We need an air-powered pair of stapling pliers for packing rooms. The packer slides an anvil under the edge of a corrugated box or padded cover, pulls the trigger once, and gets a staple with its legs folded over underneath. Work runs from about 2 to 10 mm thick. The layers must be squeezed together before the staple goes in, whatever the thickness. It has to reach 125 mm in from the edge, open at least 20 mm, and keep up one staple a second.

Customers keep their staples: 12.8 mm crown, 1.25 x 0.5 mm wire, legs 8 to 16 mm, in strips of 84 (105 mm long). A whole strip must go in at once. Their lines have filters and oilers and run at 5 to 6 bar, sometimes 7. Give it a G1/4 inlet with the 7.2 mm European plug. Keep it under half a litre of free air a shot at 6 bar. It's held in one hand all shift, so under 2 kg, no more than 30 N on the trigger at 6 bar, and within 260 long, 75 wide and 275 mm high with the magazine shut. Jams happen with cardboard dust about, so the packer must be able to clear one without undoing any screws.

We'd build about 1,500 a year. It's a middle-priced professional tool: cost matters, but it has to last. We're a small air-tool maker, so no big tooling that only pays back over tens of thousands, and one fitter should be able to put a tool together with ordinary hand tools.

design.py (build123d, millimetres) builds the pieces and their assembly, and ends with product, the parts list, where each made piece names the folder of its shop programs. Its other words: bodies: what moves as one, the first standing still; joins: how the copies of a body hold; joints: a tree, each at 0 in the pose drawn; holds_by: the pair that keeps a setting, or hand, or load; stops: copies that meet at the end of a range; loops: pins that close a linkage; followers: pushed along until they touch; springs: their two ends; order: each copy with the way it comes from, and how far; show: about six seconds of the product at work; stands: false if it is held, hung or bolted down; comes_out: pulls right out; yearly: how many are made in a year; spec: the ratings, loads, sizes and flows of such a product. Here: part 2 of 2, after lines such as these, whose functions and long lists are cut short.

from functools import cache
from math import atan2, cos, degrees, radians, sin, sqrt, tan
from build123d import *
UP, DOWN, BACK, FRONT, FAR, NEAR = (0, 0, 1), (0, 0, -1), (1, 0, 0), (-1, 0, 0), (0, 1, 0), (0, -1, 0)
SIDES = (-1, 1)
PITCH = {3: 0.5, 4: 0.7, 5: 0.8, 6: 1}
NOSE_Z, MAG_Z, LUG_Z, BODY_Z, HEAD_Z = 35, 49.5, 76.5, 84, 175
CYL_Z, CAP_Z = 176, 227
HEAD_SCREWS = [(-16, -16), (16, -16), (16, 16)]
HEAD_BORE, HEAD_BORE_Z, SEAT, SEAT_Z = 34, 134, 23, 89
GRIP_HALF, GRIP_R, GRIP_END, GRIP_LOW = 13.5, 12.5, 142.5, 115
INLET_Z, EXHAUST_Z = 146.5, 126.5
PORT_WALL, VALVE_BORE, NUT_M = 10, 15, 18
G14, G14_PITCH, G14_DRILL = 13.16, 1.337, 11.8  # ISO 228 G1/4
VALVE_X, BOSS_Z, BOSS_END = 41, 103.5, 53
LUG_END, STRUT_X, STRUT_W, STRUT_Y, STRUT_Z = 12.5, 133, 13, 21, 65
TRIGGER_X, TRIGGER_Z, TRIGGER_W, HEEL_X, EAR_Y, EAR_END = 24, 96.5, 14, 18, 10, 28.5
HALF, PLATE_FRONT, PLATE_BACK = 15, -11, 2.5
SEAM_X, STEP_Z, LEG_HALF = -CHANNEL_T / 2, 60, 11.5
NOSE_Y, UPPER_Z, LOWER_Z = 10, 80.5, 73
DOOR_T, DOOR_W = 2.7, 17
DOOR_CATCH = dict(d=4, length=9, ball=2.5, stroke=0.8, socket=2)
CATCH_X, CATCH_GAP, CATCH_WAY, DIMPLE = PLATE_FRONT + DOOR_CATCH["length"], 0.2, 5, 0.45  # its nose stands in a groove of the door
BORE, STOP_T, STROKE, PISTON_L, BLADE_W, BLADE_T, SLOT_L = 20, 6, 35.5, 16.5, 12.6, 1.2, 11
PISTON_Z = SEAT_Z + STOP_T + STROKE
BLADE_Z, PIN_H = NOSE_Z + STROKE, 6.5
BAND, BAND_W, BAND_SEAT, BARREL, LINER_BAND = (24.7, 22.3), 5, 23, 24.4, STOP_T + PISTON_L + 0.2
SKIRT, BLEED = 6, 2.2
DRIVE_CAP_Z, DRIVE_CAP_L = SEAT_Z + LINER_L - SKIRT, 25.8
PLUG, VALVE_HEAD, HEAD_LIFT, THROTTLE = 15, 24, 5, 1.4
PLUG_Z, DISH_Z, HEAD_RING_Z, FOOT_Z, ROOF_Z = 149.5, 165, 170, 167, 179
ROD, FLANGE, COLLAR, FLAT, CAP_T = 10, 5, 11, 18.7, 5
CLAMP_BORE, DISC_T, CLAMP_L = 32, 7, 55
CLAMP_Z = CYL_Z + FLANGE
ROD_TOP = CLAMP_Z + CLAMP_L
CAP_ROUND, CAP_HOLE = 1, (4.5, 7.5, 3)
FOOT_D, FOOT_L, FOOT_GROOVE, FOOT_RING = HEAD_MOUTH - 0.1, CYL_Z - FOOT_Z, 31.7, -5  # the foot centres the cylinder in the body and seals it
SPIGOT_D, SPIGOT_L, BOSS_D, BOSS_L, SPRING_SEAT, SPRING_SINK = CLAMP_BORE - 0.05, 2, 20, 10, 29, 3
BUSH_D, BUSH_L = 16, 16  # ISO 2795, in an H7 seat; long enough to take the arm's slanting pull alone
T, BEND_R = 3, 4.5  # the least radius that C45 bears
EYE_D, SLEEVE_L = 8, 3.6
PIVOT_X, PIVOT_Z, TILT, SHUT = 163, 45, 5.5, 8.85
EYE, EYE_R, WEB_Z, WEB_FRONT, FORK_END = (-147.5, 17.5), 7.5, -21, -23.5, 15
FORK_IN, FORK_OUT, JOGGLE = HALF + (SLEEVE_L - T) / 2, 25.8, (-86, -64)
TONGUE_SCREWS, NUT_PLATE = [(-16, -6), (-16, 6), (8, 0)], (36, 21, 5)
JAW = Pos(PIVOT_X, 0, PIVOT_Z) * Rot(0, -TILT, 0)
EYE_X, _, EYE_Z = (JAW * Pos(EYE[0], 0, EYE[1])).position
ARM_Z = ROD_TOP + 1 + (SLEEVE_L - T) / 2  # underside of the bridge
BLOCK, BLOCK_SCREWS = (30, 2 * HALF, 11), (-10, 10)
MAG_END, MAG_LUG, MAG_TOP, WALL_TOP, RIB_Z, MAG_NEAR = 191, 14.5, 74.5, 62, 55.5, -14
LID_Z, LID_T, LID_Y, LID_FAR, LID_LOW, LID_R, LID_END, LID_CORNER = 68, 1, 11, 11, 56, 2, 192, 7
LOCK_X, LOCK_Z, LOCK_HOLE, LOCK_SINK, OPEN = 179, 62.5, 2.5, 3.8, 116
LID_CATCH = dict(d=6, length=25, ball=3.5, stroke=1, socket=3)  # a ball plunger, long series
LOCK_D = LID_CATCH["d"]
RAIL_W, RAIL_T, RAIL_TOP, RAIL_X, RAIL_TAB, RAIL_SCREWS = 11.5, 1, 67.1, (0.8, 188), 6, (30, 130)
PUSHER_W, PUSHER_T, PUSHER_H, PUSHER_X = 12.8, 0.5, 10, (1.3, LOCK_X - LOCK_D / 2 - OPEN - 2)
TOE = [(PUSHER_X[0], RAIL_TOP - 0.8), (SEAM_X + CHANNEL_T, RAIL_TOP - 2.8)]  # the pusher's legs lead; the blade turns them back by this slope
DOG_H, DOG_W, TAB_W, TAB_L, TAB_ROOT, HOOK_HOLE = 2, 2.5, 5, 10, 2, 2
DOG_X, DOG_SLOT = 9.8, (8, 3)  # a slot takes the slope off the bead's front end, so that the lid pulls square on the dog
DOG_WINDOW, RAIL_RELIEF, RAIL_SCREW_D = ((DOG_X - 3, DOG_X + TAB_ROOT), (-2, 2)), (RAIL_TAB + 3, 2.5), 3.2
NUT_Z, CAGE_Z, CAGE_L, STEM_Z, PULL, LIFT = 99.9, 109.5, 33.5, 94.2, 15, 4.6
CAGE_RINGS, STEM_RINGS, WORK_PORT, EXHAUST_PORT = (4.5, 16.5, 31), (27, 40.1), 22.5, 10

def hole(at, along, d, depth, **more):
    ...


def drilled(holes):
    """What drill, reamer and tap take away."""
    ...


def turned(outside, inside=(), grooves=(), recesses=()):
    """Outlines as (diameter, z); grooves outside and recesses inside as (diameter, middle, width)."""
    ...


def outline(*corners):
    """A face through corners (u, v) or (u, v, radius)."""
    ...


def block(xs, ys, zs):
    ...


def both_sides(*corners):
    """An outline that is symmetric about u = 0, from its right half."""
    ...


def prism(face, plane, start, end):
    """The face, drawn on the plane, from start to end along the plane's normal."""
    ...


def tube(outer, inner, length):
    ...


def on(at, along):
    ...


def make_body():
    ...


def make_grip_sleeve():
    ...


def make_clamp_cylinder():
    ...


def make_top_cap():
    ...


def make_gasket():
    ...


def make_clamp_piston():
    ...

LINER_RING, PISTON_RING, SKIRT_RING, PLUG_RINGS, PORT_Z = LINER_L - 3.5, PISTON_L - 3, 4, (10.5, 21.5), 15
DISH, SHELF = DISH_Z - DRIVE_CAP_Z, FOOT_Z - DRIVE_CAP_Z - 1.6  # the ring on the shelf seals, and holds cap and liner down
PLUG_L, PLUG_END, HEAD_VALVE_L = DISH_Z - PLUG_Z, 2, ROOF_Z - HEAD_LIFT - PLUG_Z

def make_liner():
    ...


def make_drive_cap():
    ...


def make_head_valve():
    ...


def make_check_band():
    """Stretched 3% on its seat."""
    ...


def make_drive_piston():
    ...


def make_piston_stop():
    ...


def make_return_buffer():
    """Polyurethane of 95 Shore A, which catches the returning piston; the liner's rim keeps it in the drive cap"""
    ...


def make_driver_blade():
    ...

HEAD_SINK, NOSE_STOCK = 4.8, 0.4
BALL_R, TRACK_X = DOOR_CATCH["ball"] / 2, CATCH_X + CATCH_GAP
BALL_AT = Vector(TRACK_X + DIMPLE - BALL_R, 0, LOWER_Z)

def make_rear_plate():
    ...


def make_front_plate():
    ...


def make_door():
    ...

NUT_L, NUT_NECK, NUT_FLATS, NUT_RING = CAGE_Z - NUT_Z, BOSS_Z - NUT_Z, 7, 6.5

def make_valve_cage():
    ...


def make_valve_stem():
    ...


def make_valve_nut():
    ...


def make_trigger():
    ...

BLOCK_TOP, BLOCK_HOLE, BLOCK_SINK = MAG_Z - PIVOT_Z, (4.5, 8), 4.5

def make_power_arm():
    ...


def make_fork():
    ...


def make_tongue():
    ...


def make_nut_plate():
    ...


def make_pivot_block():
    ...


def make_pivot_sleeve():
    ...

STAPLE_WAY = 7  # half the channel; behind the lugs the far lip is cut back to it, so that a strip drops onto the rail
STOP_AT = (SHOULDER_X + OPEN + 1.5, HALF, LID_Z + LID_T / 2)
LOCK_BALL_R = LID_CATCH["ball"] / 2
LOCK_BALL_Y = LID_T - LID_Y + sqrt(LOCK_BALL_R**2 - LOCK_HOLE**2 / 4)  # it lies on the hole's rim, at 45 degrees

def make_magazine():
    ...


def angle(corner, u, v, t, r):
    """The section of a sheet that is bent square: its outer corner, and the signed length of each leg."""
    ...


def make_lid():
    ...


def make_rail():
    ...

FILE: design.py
def make_pusher():
    top, (front, back), t = RAIL_TOP + PUSHER_T, PUSHER_X, PUSHER_T
    with BuildPart() as pusher:
        add(prism(angle((PUSHER_W / 2, top), -PUSHER_W / 2, -PUSHER_H, t, t / 2), Plane.YZ, 0, back - TAB_ROOT))
        add(prism(outline((front, top), *TOE, (TOE[1][0], RIB_Z), (back, RIB_Z), (back, top)), Plane.XZ, -HALF, HALF), mode=Mode.INTERSECT)
        mirror(about=Plane.XZ)
        add(prism(angle((back, top), -TAB_ROOT, TAB_ROOT - TAB_L, t, t), Plane.XZ, -TAB_W / 2, TAB_W / 2))  # the spring hooks in here
        add(block(*DOG_WINDOW, (RAIL_TOP, top)), mode=Mode.SUBTRACT)
        add(prism(angle((DOG_X, RAIL_TOP), TAB_ROOT, DOG_H + t, t, t), Plane.XZ, -DOG_W / 2, DOG_W / 2))  # the lid draws it back by this dog
        add(drilled([hole((back, 0, LOCK_Z), FRONT, HOOK_HOLE, 1)]), mode=Mode.SUBTRACT)
    return pusher.part


# ---------------------------------------------------------------- Springs

VALVE_SPRING = dict(wire=0.7, outer=8.8, active_coils=5, free_length=22.5, fitted_length=11.5, ends="closed")  # 10 N at rest

HEAD_SPRING = dict(wire=1.7, outer=11.6, active_coils=8.5, free_length=33.5, fitted_length=ROOF_Z - PLUG_Z - PLUG_END, ends="closed")  # 62 N at rest
JAW_SPRING = dict(wire=1.7, outer=27.8, active_coils=5, free_length=75, fitted_length=CAP_Z + SPRING_SINK - CLAMP_Z - DISC_T, ends="closed")  # 32 N open, 53 N shut
FEED_SPRING = dict(wire=0.55, outer=7.5, active_coils=50, free_length=37, fitted_length=PUSHER_X[1] - PUSHER_T - RAIL_TAB, ends="hooks")


def coil(spring):
    return tube(spring["outer"], spring["outer"] - 2 * spring["wire"], spring["fitted_length"])


def make_valve_spring():
    return coil(VALVE_SPRING)


def make_head_spring():
    return coil(HEAD_SPRING)


def make_jaw_spring():
    return coil(JAW_SPRING)


def make_feed_spring():
    return coil(FEED_SPRING)


# ---------------------------------------------------------------- Bought parts

def hexagon(flats, start, end):
    return prism(both_sides((flats / sqrt(12), -flats / 2), (flats / sqrt(3), 0), (flats / sqrt(12), flats / 2)), Plane.XY, start, end)


def cap_screw(d, length):
    return turned([(0.78 * d, -length), (d, 0.12 * d - length), (d, 0), (1.75 * d, 0), (1.75 * d, 0.9 * d), (1.57 * d, d)]) - hexagon(0.75 * d, 0.45 * d, d)


def button_screw(d, length):
    with BuildPart() as screw:
        with BuildSketch(Plane.XZ):
            with BuildLine():
                Polyline((0.36 * d, 0.55 * d), (0, 0.55 * d), (0, -length), (0.38 * d, -length), (d / 2, 0.12 * d - length), (d / 2, 0), (0.95 * d, 0), (0.95 * d, 0.08 * d))
                RadiusArc((0.36 * d, 0.55 * d), (0.95 * d, 0.08 * d), d)
            make_face()
        revolve(axis=Axis.Z)
        add(hexagon(0.6 * d, 0.2 * d, d), mode=Mode.SUBTRACT)
    return screw.part


def o_ring(bore, cord):
    return Solid.make_torus((bore + cord) / 2, cord / 2)


def make_nipple():
    """7.2 mm European coupling plug. Its R1/4 taper, like the silencer's, is drawn parallel"""
    plug = [(G14, -7), (G14, 5), (12, 5), (12, 18.5), (9.5, 20), (9.5, 22.5), (12, 24), (12, 25.5), (10, 26.5), (10, 30.5), (9.4, 31)]
    return turned(plug) + hexagon(14, 5, 11) - turned([(7.2, -7), (7.2, 32)])


def make_silencer():
    return turned([(G14, -7), (G14, 1), (12.5, 1), (12.5, 6), (11.5, 19.5), (9, 21)]) + hexagon(14, 1, 6) - turned([(8, -7), (8, 18)])


def make_spring_pin():
    """Drawn as its hole closes it; free, it is 2.3 across"""
    return tube(2, 1.2, 2 * EAR_Y) - Pos(0, -1, EAR_Y) * Box(0.24, 2, 2 * EAR_Y)


def ball_plunger(d, length, ball, stroke, socket):
    """The threaded sleeve, nose on z = 0; its rolled lip keeps the ball."""
    lip, room = 0.06 * ball, 2 * ball
    mouth = sqrt(ball**2 - (ball - 2 * stroke - 2 * lip) ** 2) + 0.04
    outside = [(0.84 * d, -length), (d, 0.08 * d - length), (d, -0.08 * d), (0.84 * d, 0)]
    inside = [(0, -length), (0, -room), (ball + 0.1, -room), (ball + 0.1, -lip), (mouth, -lip), (mouth, 0)]
    return turned(outside, inside) - hexagon(socket, -length, 0.8 * socket - length)


if __name__ == "__main__":
    m4x12, m4x16, m5x12 = cap_screw(4, 12), cap_screw(4, 16), button_screw(5, 12)
    sleeve, wide_washer = make_pivot_sleeve(), tube(15, 5.3, 1)
    m4x20, m3x6, washer, lock_washer = cap_screw(4, 20), button_screw(3, 6), tube(10, 5.3, 1), tube(7, 4.1, 1.2)
    nut = hexagon(8, 0, 2.5) - turned([(5, 0), (5, 2.5)])
    cage_ring, stem_ring, plug_ring, skirt_ring = o_ring(12.5, 1.5), o_ring(3.5, 1.5), o_ring(PLUG, 1.5), o_ring(30.5, 2)
    assembly = Compound(children=[
        Location() * make_body(),  # Body-1
        Location() * make_grip_sleeve(),  # Grip sleeve-1
        on((GRIP_END, 0, INLET_Z), BACK) * make_nipple(),  # Air nipple-1
        on((GRIP_END, 0, EXHAUST_Z), BACK) * make_silencer(),  # Silencer-1
        Pos(VALVE_X, 0, CAGE_Z) * make_valve_cage(),  # Valve cage-1
        *[Pos(VALVE_X, 0, CAGE_Z + z) * cage_ring for z in CAGE_RINGS],  # Cage ring
        Pos(VALVE_X, 0, STEM_Z) * make_valve_stem(),  # Valve stem-1
        *[Pos(VALVE_X, 0, STEM_Z + z) * stem_ring for z in STEM_RINGS],  # Stem ring
        Pos(VALVE_X, 0, CAGE_Z + 1.5) * make_valve_spring(),  # Valve spring-1
        Pos(VALVE_X, 0, NUT_Z) * make_valve_nut(),  # Valve nut-1
        Pos(VALVE_X, 0, NUT_Z + NUT_RING) * stem_ring,  # Stem ring-3
        Pos(TRIGGER_X, 0, TRIGGER_Z) * make_trigger(),  # Trigger-1
        on((TRIGGER_X, -EAR_Y, TRIGGER_Z), FAR) * make_spring_pin(),  # Trigger pin-1
        Location() * make_rear_plate(),  # Rear plate-1
        Location() * make_front_plate(),  # Front plate-1
        Location() * make_door(),  # Door-1
        on((CATCH_X, 0, LOWER_Z), BACK) * ball_plunger(**DOOR_CATCH),  # Door catch-1
        on(BALL_AT, BACK) * Sphere(BALL_R),  # Door ball-1
        *[on((LUG_END, s * NOSE_Y, UPPER_Z), BACK) * lock_washer for s in SIDES],  # Lock washer
        *[on((LUG_END + 1.2, s * NOSE_Y, UPPER_Z), BACK) * m4x20 for s in SIDES],  # Nose screw
        Pos(0, 0, SEAT_Z) * make_piston_stop(),  # Piston stop-1
        Pos(0, 0, SEAT_Z) * make_liner(),  # Liner-1
        Pos(0, 0, SEAT_Z + LINER_RING) * o_ring(22.5, 1.5),  # Liner ring-1
        Pos(0, 0, SEAT_Z + LINER_BAND - BAND_W / 2) * make_check_band(),  # Check band-1
        Pos(0, 0, PISTON_Z) * make_drive_piston(),  # Drive piston-1
        Pos(0, 0, PISTON_Z + PISTON_RING) * o_ring(16.5, 2),  # Drive ring-1
        Pos(0, 0, BLADE_Z) * make_driver_blade(),  # Driver blade-1
        on((-8, 0, PISTON_Z + PIN_H), BACK) * turned([(2.4, 0), (3, 0.3), (3, 15.7), (2.4, 16)]),  # Driver pin-1
        Pos(0, 0, DRIVE_CAP_Z) * make_drive_cap(),  # Drive cap-1
        Pos(0, 0, DRIVE_CAP_Z + SKIRT) * make_return_buffer(),  # Return buffer-1
        Pos(0, 0, DRIVE_CAP_Z + SKIRT_RING) * skirt_ring,  # Skirt ring-1
        *[Pos(0, 0, DRIVE_CAP_Z + z) * plug_ring for z in PLUG_RINGS],  # Plug ring
        Pos(0, 0, (DRIVE_CAP_Z + SHELF + FOOT_Z) / 2) * skirt_ring,  # Cap ring-1
        Pos(0, 0, PLUG_Z) * make_head_valve(),  # Head valve-1
        Pos(0, 0, HEAD_RING_Z) * o_ring(20, 2),  # Head ring-1
        Pos(0, 0, PLUG_Z + PLUG_END) * make_head_spring(),  # Head spring-1
        Pos(0, 0, HEAD_Z) * make_gasket(),  # Gasket-1
        Pos(0, 0, CYL_Z) * make_clamp_cylinder(),  # Clamp cylinder-1
        Pos(0, 0, CYL_Z + FOOT_RING) * o_ring(31.5, 2),  # Foot ring-1
        *[Pos(x, y, CYL_Z + FLANGE) * m4x16 for x, y in HEAD_SCREWS],  # Cylinder screw
        Pos(0, 0, CLAMP_Z) * make_clamp_piston(),  # Clamp piston-1
        Pos(0, 0, CLAMP_Z + DISC_T / 2) * o_ring(28, 2),  # Clamp ring-1
        Pos(0, 0, CLAMP_Z + DISC_T) * make_jaw_spring(),  # Jaw spring-1
        Pos(0, 0, CAP_Z) * make_top_cap(),  # Top cap-1
        Pos(0, 0, CAP_Z - BOSS_L) * tube(BUSH_D, ROD, BUSH_L),  # Rod bush-1
        *[Pos(x, y, CAP_Z + CAP_T - CAP_HOLE[2]) * m4x12 for x, y in HEAD_SCREWS],  # Cap screw
        Location() * make_magazine(),  # Magazine-1
        *[on((PLATE_FRONT + HEAD_SINK, s * NOSE_Y, LOWER_Z), FRONT) * m4x16 for s in SIDES],  # Magazine screw
        on((STRUT_X, STRUT_Y, STRUT_Z), FAR) * m4x12,  # Strut screw-1
        on(STOP_AT, FAR) * m3x6,  # Stop screw-1
        Location() * make_rail(),  # Rail-1
        *[Pos(x, 0, RIB_Z + RAIL_T) * m3x6 for x in RAIL_SCREWS],  # Rail screw

        Location() * make_pusher(),  # Pusher-1
        on((RAIL_TAB, 0, LOCK_Z), BACK) * make_feed_spring(),  # Feed spring-1
        Location() * make_lid(),  # Lid-1
        on((LOCK_X, LID_T - LID_Y + CATCH_GAP, LOCK_Z), NEAR) * ball_plunger(**LID_CATCH),  # Lid catch-1
        on((LOCK_X, LOCK_BALL_Y, LOCK_Z), NEAR) * Sphere(LOCK_BALL_R),  # Lid ball-1
        Pos(PIVOT_X, 0, PIVOT_Z) * make_pivot_block(),  # Pivot block-1
        *[on((PIVOT_X + x, 0, MAG_Z - BLOCK[2] + BLOCK_SINK), DOWN) * m4x12 for x in BLOCK_SCREWS],  # Block screw
        JAW * make_fork(),  # Fork-1
        JAW * make_tongue(),  # Tongue-1
        JAW * make_nut_plate(),  # Nut plate-1
        *[JAW * on((x, y, WEB_Z - T), DOWN) * m4x12 for x, y in TONGUE_SCREWS],  # Tongue screw
        *[on((PIVOT_X, s * HALF, PIVOT_Z), (0, s, 0)) * sleeve for s in SIDES],  # Pivot sleeve
        *[on((PIVOT_X, s * (HALF + SLEEVE_L), PIVOT_Z), (0, s, 0)) * m5x12 for s in SIDES],  # Pivot screw
        Pos(0, 0, ARM_Z) * make_power_arm(),  # Power arm-1
        *[on((EYE_X, s * FORK_OUT, EYE_Z), (0, s, 0)) * sleeve for s in SIDES],  # Pivot sleeve
        *[on((EYE_X, s * (FORK_OUT + SLEEVE_L), EYE_Z), (0, s, 0)) * washer for s in SIDES],  # Eye washer
        *[on((EYE_X, s * (FORK_OUT + SLEEVE_L + 1), EYE_Z), (0, s, 0)) * m5x12 for s in SIDES],  # Eye screw
        *[on((EYE_X, s * (FORK_OUT - T), EYE_Z), (0, -s, 0)) * nut for s in SIDES],  # Eye nut
        Pos(0, 0, ROD_TOP + 1) * sleeve,  # Pivot sleeve-5
        *[Pos(0, 0, ROD_TOP + z) * wide_washer for z in (0, SLEEVE_L + 1, SLEEVE_L + 2)],  # Rod washer
        Pos(0, 0, ROD_TOP + SLEEVE_L + 3) * button_screw(5, 16),  # Rod screw-1
    ])


def made(name, material, finish, **more):
    return {name: {"folder": name.lower().replace(" ", "_"), "material": material, "finish": finish, **more}}


def bought(name, what, finish=None, **more):
    return {name: {"bought": what, **({"finish": finish} if finish else {}), **more}}


def thread(male, d, pitch, start, end):
    return [{"male": male, "d": d, "pitch": pitch, "from": start, "to": end}]


def each(name, count):
    return [f"{name}-{k + 1}" for k in range(count)]

def put(copies, way=None, travel=30, **more):
    return {"put": [copies] if isinstance(copies, str) else copies, **({"from": way, "travel": travel} if way else {}), **more}


def pair(name, first, travel):
    return [put(f"{name}-{first}", NEAR, travel), put(f"{name}-{first + 1}", FAR, travel)]


def group(name, steps, way, travel):
    return [{"group": name, "steps": steps}, put("@" + name, way, travel)]


ALU, BLACK, BRIGHT = "aluminium 6061-T6", "blackened steel", "zinc steel"
CATCH, LOCK = "ball plunger M4 x 9, socket, steel, heavy spring, 12 to 22 N", "long ball plunger M6 x 25, socket, steel, 7 to 14 N"
SHUT_X, _, SHUT_Z = (JAW * Rot(0, SHUT, 0) * Pos(EYE[0], 0, EYE[1])).position
GALLERY = (14, 0, DRIVE_CAP_Z + PORT_Z)
ARM_DROP = ARM_Z + T / 2 - EYE_Z
CLAMP_STROKE = round(SHUT_Z - EYE_Z + sqrt(ARM_DROP**2 + EYE_X**2 - SHUT_X**2) - ARM_DROP - 0.01, 2)

product = {
    "name": "Pneumatic stapling pliers",
    "yearly": 1500,
    "stands": False,
    "pieces": {
        **made("Body", "aluminium A356", "#6c6e70 paint", threads=thread(False, NUT_M, 1, (VALVE_X, 0, BOSS_Z), (VALVE_X, 0, CAGE_Z + 1))),
        **made("Grip sleeve", "rubber NBR", "black rubber"),
        **made("Clamp cylinder", ALU, "#1c1c1c paint"),
        **made("Top cap", ALU, "#1c1c1c paint"),
        **made("Gasket", "card", "grey card"),
        **made("Clamp piston", "stainless steel 303", "stainless steel"),
        **made("Jaw spring", "spring steel", "spring steel"),
        **made("Head valve", "acetal (POM)", "white plastic"),
        **made("Head spring", "spring steel", "spring steel"),
        **made("Liner", ALU, "aluminium"),
        **made("Drive cap", ALU, "aluminium"),
        **made("Check band", "rubber NBR", "black rubber"),
        **made("Drive piston", "aluminium 7075-T6", "aluminium"),
        **made("Piston stop", "TPU", "#c89a3c plastic"),
        **made("Driver blade", "tool steel O1", "hardened steel"),
        **made("Rear plate", "alloy steel 42CrMo4", BLACK),
        **made("Front plate", "alloy steel 42CrMo4", BLACK),
        **made("Door", "alloy steel 42CrMo4", BLACK),
        **made("Valve cage", "acetal (POM)", "black plastic"),
        **made("Valve stem", "stainless steel 303", "stainless steel"),
        **made("Valve nut", "brass C360", "nickel", threads=thread(True, NUT_M, 1, (0, 0, NUT_NECK), (0, 0, NUT_L))),
        **made("Valve spring", "spring steel", "spring steel"),
        **made("Trigger", "PA6-GF30", "black plastic"),
        **made("Power arm", "steel C45", BRIGHT),
        **made("Fork", "steel C45", BRIGHT),
        **made("Tongue", "case-hardening steel 16MnCr5", BRIGHT),
        **made("Nut plate", "mild steel S235", BLACK),
        **made("Pivot block", ALU, "aluminium"),
        **made("Pivot sleeve", "free-cutting steel 11SMnPb30", BLACK),
        **made("Magazine", "aluminium 6063-T6", "aluminium", threads=thread(False, LOCK_D, PITCH[LOCK_D], (LOCK_X, HALF, LOCK_Z), (LOCK_X, STAPLE_WAY, LOCK_Z))
               + thread(False, 3, PITCH[3], STOP_AT, (STOP_AT[0], 7, STOP_AT[2]))),
        **made("Lid", "steel C45", BLACK),
        **made("Rail", "stainless steel 304", "stainless steel"),
        **made("Pusher", "steel DC01", BRIGHT),
        **made("Feed spring", "spring steel", "spring steel"),
        **made("Return buffer", "TPU", "#c89a3c plastic"),
        **bought("Air nipple", "coupling plug 7.2 mm, R1/4 taper male, with sealant", BRIGHT, material="mild steel", grams=18, threads=thread(True, G14, G14_PITCH, (0, 0, -7), (0, 0, 5))),
        **bought("Silencer", "sintered air silencer, R1/4 taper male", "stainless steel", material="stainless steel", grams=12, threads=thread(True, G14, G14_PITCH, (0, 0, -7), (0, 0, 1))),
        **bought("Door catch", CATCH, BLACK, material="mild steel", grams=0.6, threads=thread(True, 4, PITCH[4], (0, 0, -DOOR_CATCH["length"]), (0, 0, 0))),
        **bought("Door ball", CATCH, "hardened steel", material="hardened steel", grams=0.064),
        **bought("Lid catch", LOCK, BLACK, material="mild steel", grams=4.2, threads=thread(True, LOCK_D, PITCH[LOCK_D], (0, 0, -LID_CATCH["length"]), (0, 0, 0))),
        **bought("Lid ball", LOCK, "hardened steel", material="hardened steel", grams=0.18),
        **bought("Trigger pin", "slotted spring pin ISO 8752 2 x 20", BLACK, material="spring steel", grams=0.3),
        **bought("Rod bush", "sintered bronze bush 10 x 16 x 16", "bronze", material="sintered bronze SINT-A50, oil-soaked", grams=13),
        **bought("Rod washer", "large or penny washer ISO7093 M5, 15 x 1, zinc steel", "zinc steel", material="mild steel", grams=1.2),
        **bought("Lock washer", "spring lock washer M4, DIN 7980, square section, 4.1 x 7 x 1.2", BLACK, material="spring steel", grams=0.2),
        **bought("Driver pin", "hardened dowel pin 3 m6 x 16, steel, ISO 8734", "hardened steel", material="hardened steel", grams=0.9),
        **bought("Cage ring", "ORING 12.5x1.5"), **bought("Stem ring", "ORING 3.5x1.5"), **bought("Liner ring", "ORING 22.5x1.5"),
        **bought("Drive ring", "ORING 16.5x2"), **bought("Skirt ring", "ORING 30.5x2"), **bought("Plug ring", "ORING 15x1.5"),
        **bought("Clamp ring", "ORING 28x2"), **bought("Cap ring", "ORING 30.5x2"), **bought("Head ring", "ORING 20x2"), **bought("Foot ring", "ORING 31.5x2"),
        **bought("Nose screw", "ISO4762 M4x20", BLACK), **bought("Cylinder screw", "ISO4762 M4x16", BLACK), **bought("Magazine screw", "ISO4762 M4x16", BLACK),
        **bought("Cap screw", "ISO4762 M4x12", BLACK), **bought("Strut screw", "ISO4762 M4x12", BLACK), **bought("Block screw", "ISO4762 M4x12", BLACK),
        **bought("Tongue screw", "ISO4762 M4x12", BLACK), **bought("Rail screw", "ISO7380 M3x6"), **bought("Stop screw", "ISO7380 M3x6"),
        **bought("Pivot screw", "ISO7380 M5x12", BRIGHT), **bought("Eye screw", "ISO7380 M5x12", BRIGHT), **bought("Rod screw", "ISO7380 M5x16", BRIGHT),
        **bought("Eye washer", "ISO7089 M5"), **bought("Eye nut", "ISO4035 M5"),
    },
    "bodies": {
        "frame": ["Body-1"],
        "trigger": ["Trigger-1"],
        "stem": ["Valve stem-1", *each("Stem ring", 2)],
        "driver": ["Drive piston-1", "Drive ring-1", "Driver blade-1", "Driver pin-1"],
        "head valve": ["Head valve-1", "Head ring-1"],
        "piston": ["Clamp piston-1", "Clamp ring-1", "Pivot sleeve-5", *each("Rod washer", 3), "Rod screw-1"],
        "arm": ["Power arm-1"],
        "jaw": ["Fork-1", "Tongue-1", "Nut plate-1", *each("Tongue screw", 3), "Pivot sleeve-3", "Pivot sleeve-4", *each("Eye washer", 2), *each("Eye screw", 2), *each("Eye nut", 2)],
        "lid": ["Lid-1"],
        "pusher": ["Pusher-1"],
        "plunger": ["Lid ball-1"],
        "door": ["Door-1"],
        "ball": ["Door ball-1"],
    },
    # Threads without a lock washer or nut are set with threadlocker, which is not listed as a join
    "joins": [["Grip sleeve-1", "Body-1", "glue"], ["Trigger pin-1", "Body-1", "press"], ["Driver pin-1", "Drive piston-1", "press"],
              ["Rod bush-1", "Top cap-1", "press"], ["Piston stop-1", "Liner-1", "press"], ["Return buffer-1", "Drive cap-1", "press"]],
    # The check band lifts off its holes under air, but has no joint
    "joints": [
        {"name": "trigger", "type": "hinge", "on": "frame", "moves": "trigger", "at": (TRIGGER_X, 0, TRIGGER_Z), "axis": NEAR, "range": [0, PULL], "holds_by": "hand"},
        {"name": "valve", "type": "slide", "on": "frame", "moves": "stem", "at": (VALVE_X, 0, CAGE_Z), "axis": UP, "range": [0, LIFT]},
        {"name": "clamp", "type": "slide", "on": "frame", "moves": "piston", "at": (0, 0, CAP_Z), "axis": UP, "range": [0, CLAMP_STROKE], "holds_by": "load"},
        {"name": "arm", "type": "hinge", "on": "piston", "moves": "arm", "at": (0, 0, ARM_Z + T / 2), "axis": NEAR, "range": [-0.2, 1]},  # it rocks in the play of its sleeve
        {"name": "jaw", "type": "hinge", "on": "frame", "moves": "jaw", "at": (PIVOT_X, 0, PIVOT_Z), "axis": FAR, "range": [0, SHUT], "holds_by": "load"},
        {"name": "fire", "type": "slide", "on": "frame", "moves": "head valve", "at": (0, 0, DISH_Z), "axis": UP, "range": [0, HEAD_LIFT], "holds_by": "load"},
        {"name": "drive", "type": "slide", "on": "frame", "moves": "driver", "at": (0, 0, PISTON_Z), "axis": DOWN, "range": [0, STROKE], "holds_by": "load"},  # at rest ring and stop hold it up by friction
        {"name": "lid", "type": "slide", "on": "frame", "moves": "lid", "at": (LOCK_X / 2, 0, LID_Z), "axis": BACK, "range": [0, OPEN], "holds_by": ["Lid ball-1", "Lid-1"]},
        {"name": "feed", "type": "slide", "on": "frame", "moves": "pusher", "at": (DOG_X, 0, RAIL_TOP), "axis": BACK, "range": [0, OPEN + 2]},
        {"name": "lock", "type": "slide", "on": "frame", "moves": "plunger", "at": (LOCK_X, 0, LOCK_Z), "axis": FAR, "range": [0, 0.7]},
        {"name": "door", "type": "slide", "on": "frame", "moves": "door", "at": (SEAM_X, 0, STEP_Z), "axis": DOWN, "range": [0, 24], "comes_out": True, "holds_by": ["Door ball-1", "Door-1"]},
        {"name": "catch", "type": "slide", "on": "frame", "moves": "ball", "at": (SEAM_X - DOOR_T, 0, LOWER_Z), "axis": FRONT, "range": [0, DIMPLE + CATCH_GAP]},
    ],
    "loops": [{"between": ["arm", "jaw"], "at": (EYE_X, 0, EYE_Z), "axis": FAR}],
    "followers": [{"joint": "valve", "between": ["Valve stem-1", "Trigger-1"], "toward": -1}, {"joint": "feed", "between": ["Pusher-1", "Lid-1"], "toward": -1},
                  {"joint": "lock", "between": ["Lid ball-1", "Lid-1"], "toward": -1}, {"joint": "catch", "between": ["Door ball-1", "Door-1"], "toward": -1}],
    "stops": [{"joint": "trigger", "at": 0, "between": ["Trigger-1", "Body-1"]}, {"joint": "trigger", "at": PULL, "between": ["Trigger-1", "Valve nut-1"]},
              {"joint": "clamp", "at": 0, "between": ["Clamp piston-1", "Clamp cylinder-1"]}, {"joint": "clamp", "at": CLAMP_STROKE, "between": ["Tongue-1", "Door-1"]},
              {"joint": "fire", "at": 0, "between": ["Head valve-1", "Drive cap-1"]}, {"joint": "fire", "at": HEAD_LIFT, "between": ["Head valve-1", "Clamp cylinder-1"]},
              {"joint": "drive", "at": 0, "between": ["Drive piston-1", "Return buffer-1"]}, {"joint": "drive", "at": STROKE, "between": ["Drive piston-1", "Piston stop-1"]},
              {"joint": "lid", "at": 0, "between": ["Lid-1", "Rear plate-1"]}, {"joint": "lid", "at": OPEN, "between": ["Lid-1", "Stop screw-1"]},
              {"joint": "feed", "at": 0, "between": ["Pusher-1", "Lid-1"]}, {"joint": "feed", "at": OPEN + 2, "between": ["Pusher-1", "Lid catch-1"]},
              {"joint": "door", "at": 0, "between": ["Door-1", "Front plate-1"]}],
    "springs": [{"copy": "Valve spring-1", "from": ["stem", (VALVE_X, 0, CAGE_Z + 1.5)], "to": ["frame", (VALVE_X, 0, CAGE_Z + 13)]},
                {"copy": "Feed spring-1", "from": ["frame", (RAIL_TAB, 0, LOCK_Z)], "to": ["pusher", (PUSHER_X[1] - PUSHER_T, 0, LOCK_Z)]},
                {"copy": "Head spring-1", "from": ["head valve", (0, 0, PLUG_Z + PLUG_END)], "to": ["frame", (0, 0, ROOF_Z)]},
                {"copy": "Jaw spring-1", "from": ["piston", (0, 0, CLAMP_Z + DISC_T)], "to": ["frame", (0, 0, CAP_Z + SPRING_SINK)]}],
    "order": [
        put("Body-1"), put("Grip sleeve-1", in_place="wound"),  # opened at its slit and wrapped round
        put(["Air nipple-1", "Silencer-1"], BACK),
        *group("cage", [put("Valve cage-1"), put(each("Cage ring", 3), UP, 40)], DOWN, 60),
        put("Valve spring-1", DOWN, 40),
        *group("stem", [put("Valve stem-1"), put(each("Stem ring", 2), UP, 20)], DOWN, 50),
        *group("nut", [put("Valve nut-1"), put("Stem ring-3", UP, 10)], DOWN, 30),
        put("Trigger-1", DOWN, 15), put("Trigger pin-1", NEAR),
        put("Rear plate-1", FRONT), put("Front plate-1", FRONT), put(each("Lock washer", 2), BACK, 10), put(each("Nose screw", 2), BACK, 25),
        put("Door-1", DOWN, 45), put(["Door catch-1", "Door ball-1"], FRONT, 15),
        *group("liner", [put("Liner-1"), put("Piston stop-1", DOWN, 10), put("Check band-1", DOWN), put("Liner ring-1", UP, 10)], UP, 100),
        *group("driver", [put("Drive piston-1"), put("Drive ring-1", UP, 10), put("Driver blade-1", DOWN, 15), put("Driver pin-1", BACK, 20)], UP, 110),
        *group("drive cap", [put("Drive cap-1"), put("Skirt ring-1", DOWN, 10), put("Plug ring-1", DOWN, 15), put("Plug ring-2", UP, 10), put("Cap ring-1", UP, 10),
                             put("Return buffer-1", DOWN, 10)], UP, 40),
        *group("head valve", [put("Head valve-1"), put("Head ring-1", UP, 10)], UP, 30),
        put(["Head spring-1", "Gasket-1"], UP),
        *group("cylinder", [put("Clamp cylinder-1"), put("Foot ring-1", DOWN, 10)], UP, 30),
        *[put(f"Cylinder screw-{k + 1}", path=[(0, 0, 18), (x, y, 0)]) for k, (x, y) in enumerate(HEAD_SCREWS)],
        *group("clamp piston", [put("Clamp piston-1"), put("Clamp ring-1", DOWN, 10)], UP, 50),
        put("Jaw spring-1", UP, 50),
        *group("top cap", [put("Top cap-1"), put("Rod bush-1", UP, 20)], UP, 25),
        put(each("Cap screw", 3), UP, 15),
        *group("magazine", [
            put("Magazine-1"), put("Rail-1", BACK, 200), put(each("Rail screw", 2), UP),
            *group("lid", [put("Lid-1"), put("Pusher-1", DOWN, 20), put("Feed spring-1", DOWN, 20)], BACK, 200),  # the spring is then drawn onto the rail's tab
            put("Stop screw-1", FAR, 10),
            put(["Lid catch-1", "Lid ball-1"], FAR, 30),
            put("Pivot block-1", DOWN, 10), put(each("Block screw", 2), DOWN, 20)], BACK, 150),
        put(each("Magazine screw", 2), FRONT, 25), put("Strut screw-1", FAR, 15),
        *group("jaw", [put("Fork-1"), put("Nut plate-1", UP, 40), put("Tongue-1", DOWN, 15), put(each("Tongue screw", 3), (sin(radians(TILT)), 0, -cos(radians(TILT))), 15)], DOWN, 30),
        *pair("Pivot sleeve", 1, 10), *pair("Pivot screw", 1, 15),
        put("Rod washer-1", UP, 10), put("Power arm-1", UP, 210), put("Pivot sleeve-5", UP, 10), put("Rod washer-2", UP, 10), put("Rod washer-3", UP, 10), put("Rod screw-1", UP, 20),
        *pair("Pivot sleeve", 3, 10), *pair("Eye washer", 1, 10), *pair("Eye screw", 1, 15),
        *[put(f"Eye nut-{k + 1}", path=[(0, -s * 5, 0), (0, 0, -15)]) for k, s in enumerate(SIDES)],
    ],
    "spec": {
        "size": [235, 68, 250], "grams": 1900, "mates": [["Body-1", "G1/4"]],
        "work": [{"drive": "trigger", "by": "finger", "out": "valve", "travel": 4.5, "newtons": 19},
                 {"drive": "clamp", "by": "fluid", "out": "jaw", "travel": 8.5, "newtons": 50000, "rated": 480}],
        "loads": [{"in": "Body-1", "bar": 7}, {"in": "Clamp cylinder-1", "bar": 7}, {"in": "Liner-1", "bar": 7}, {"joint": "clamp", "newtons": 565},
                  {"joint": "drive", "newtons": 220}, {"joint": "lid", "newtons": 80}, {"joint": "trigger", "newtons": 100}],
        "flows": [{"of": "air", "bar": 7, "in": (GRIP_END + 25, 0, INLET_Z), "out": GALLERY, "open": {"trigger": PULL}, "shut": {"trigger": 0}, "bore": 3},
                  {"of": "air", "bar": 7, "in": GALLERY, "out": (GRIP_END + 10, 0, EXHAUST_Z), "open": {"trigger": 0}, "shut": {"trigger": PULL}, "bore": 3},
                  {"of": "air", "bar": 7, "in": GALLERY, "out": (0, 0, CLAMP_Z + 2), "bore": 1.2},
                  {"of": "air", "bar": 7, "in": GALLERY, "out": (0, 0, PLUG_Z - 0.7), "open": {"fire": HEAD_LIFT}, "shut": {"fire": 0}, "bore": 3}],
    },
    "show": [
        {"move": {"trigger": PULL}, "seconds": 0.5}, {"move": {"clamp": CLAMP_STROKE}, "seconds": 0.8}, {"move": {"fire": HEAD_LIFT}, "seconds": 0.1},
        {"move": {"drive": STROKE}, "seconds": 0.3}, {"move": {"trigger": 0}, "seconds": 0.4}, {"move": {"drive": 0}, "seconds": 0.3}, {"move": {"fire": 0, "clamp": 0}, "seconds": 0.7},
        {"move": {"lid": OPEN}, "seconds": 1.5}, {"move": {"lid": 0}, "seconds": 1.5},
    ],
}
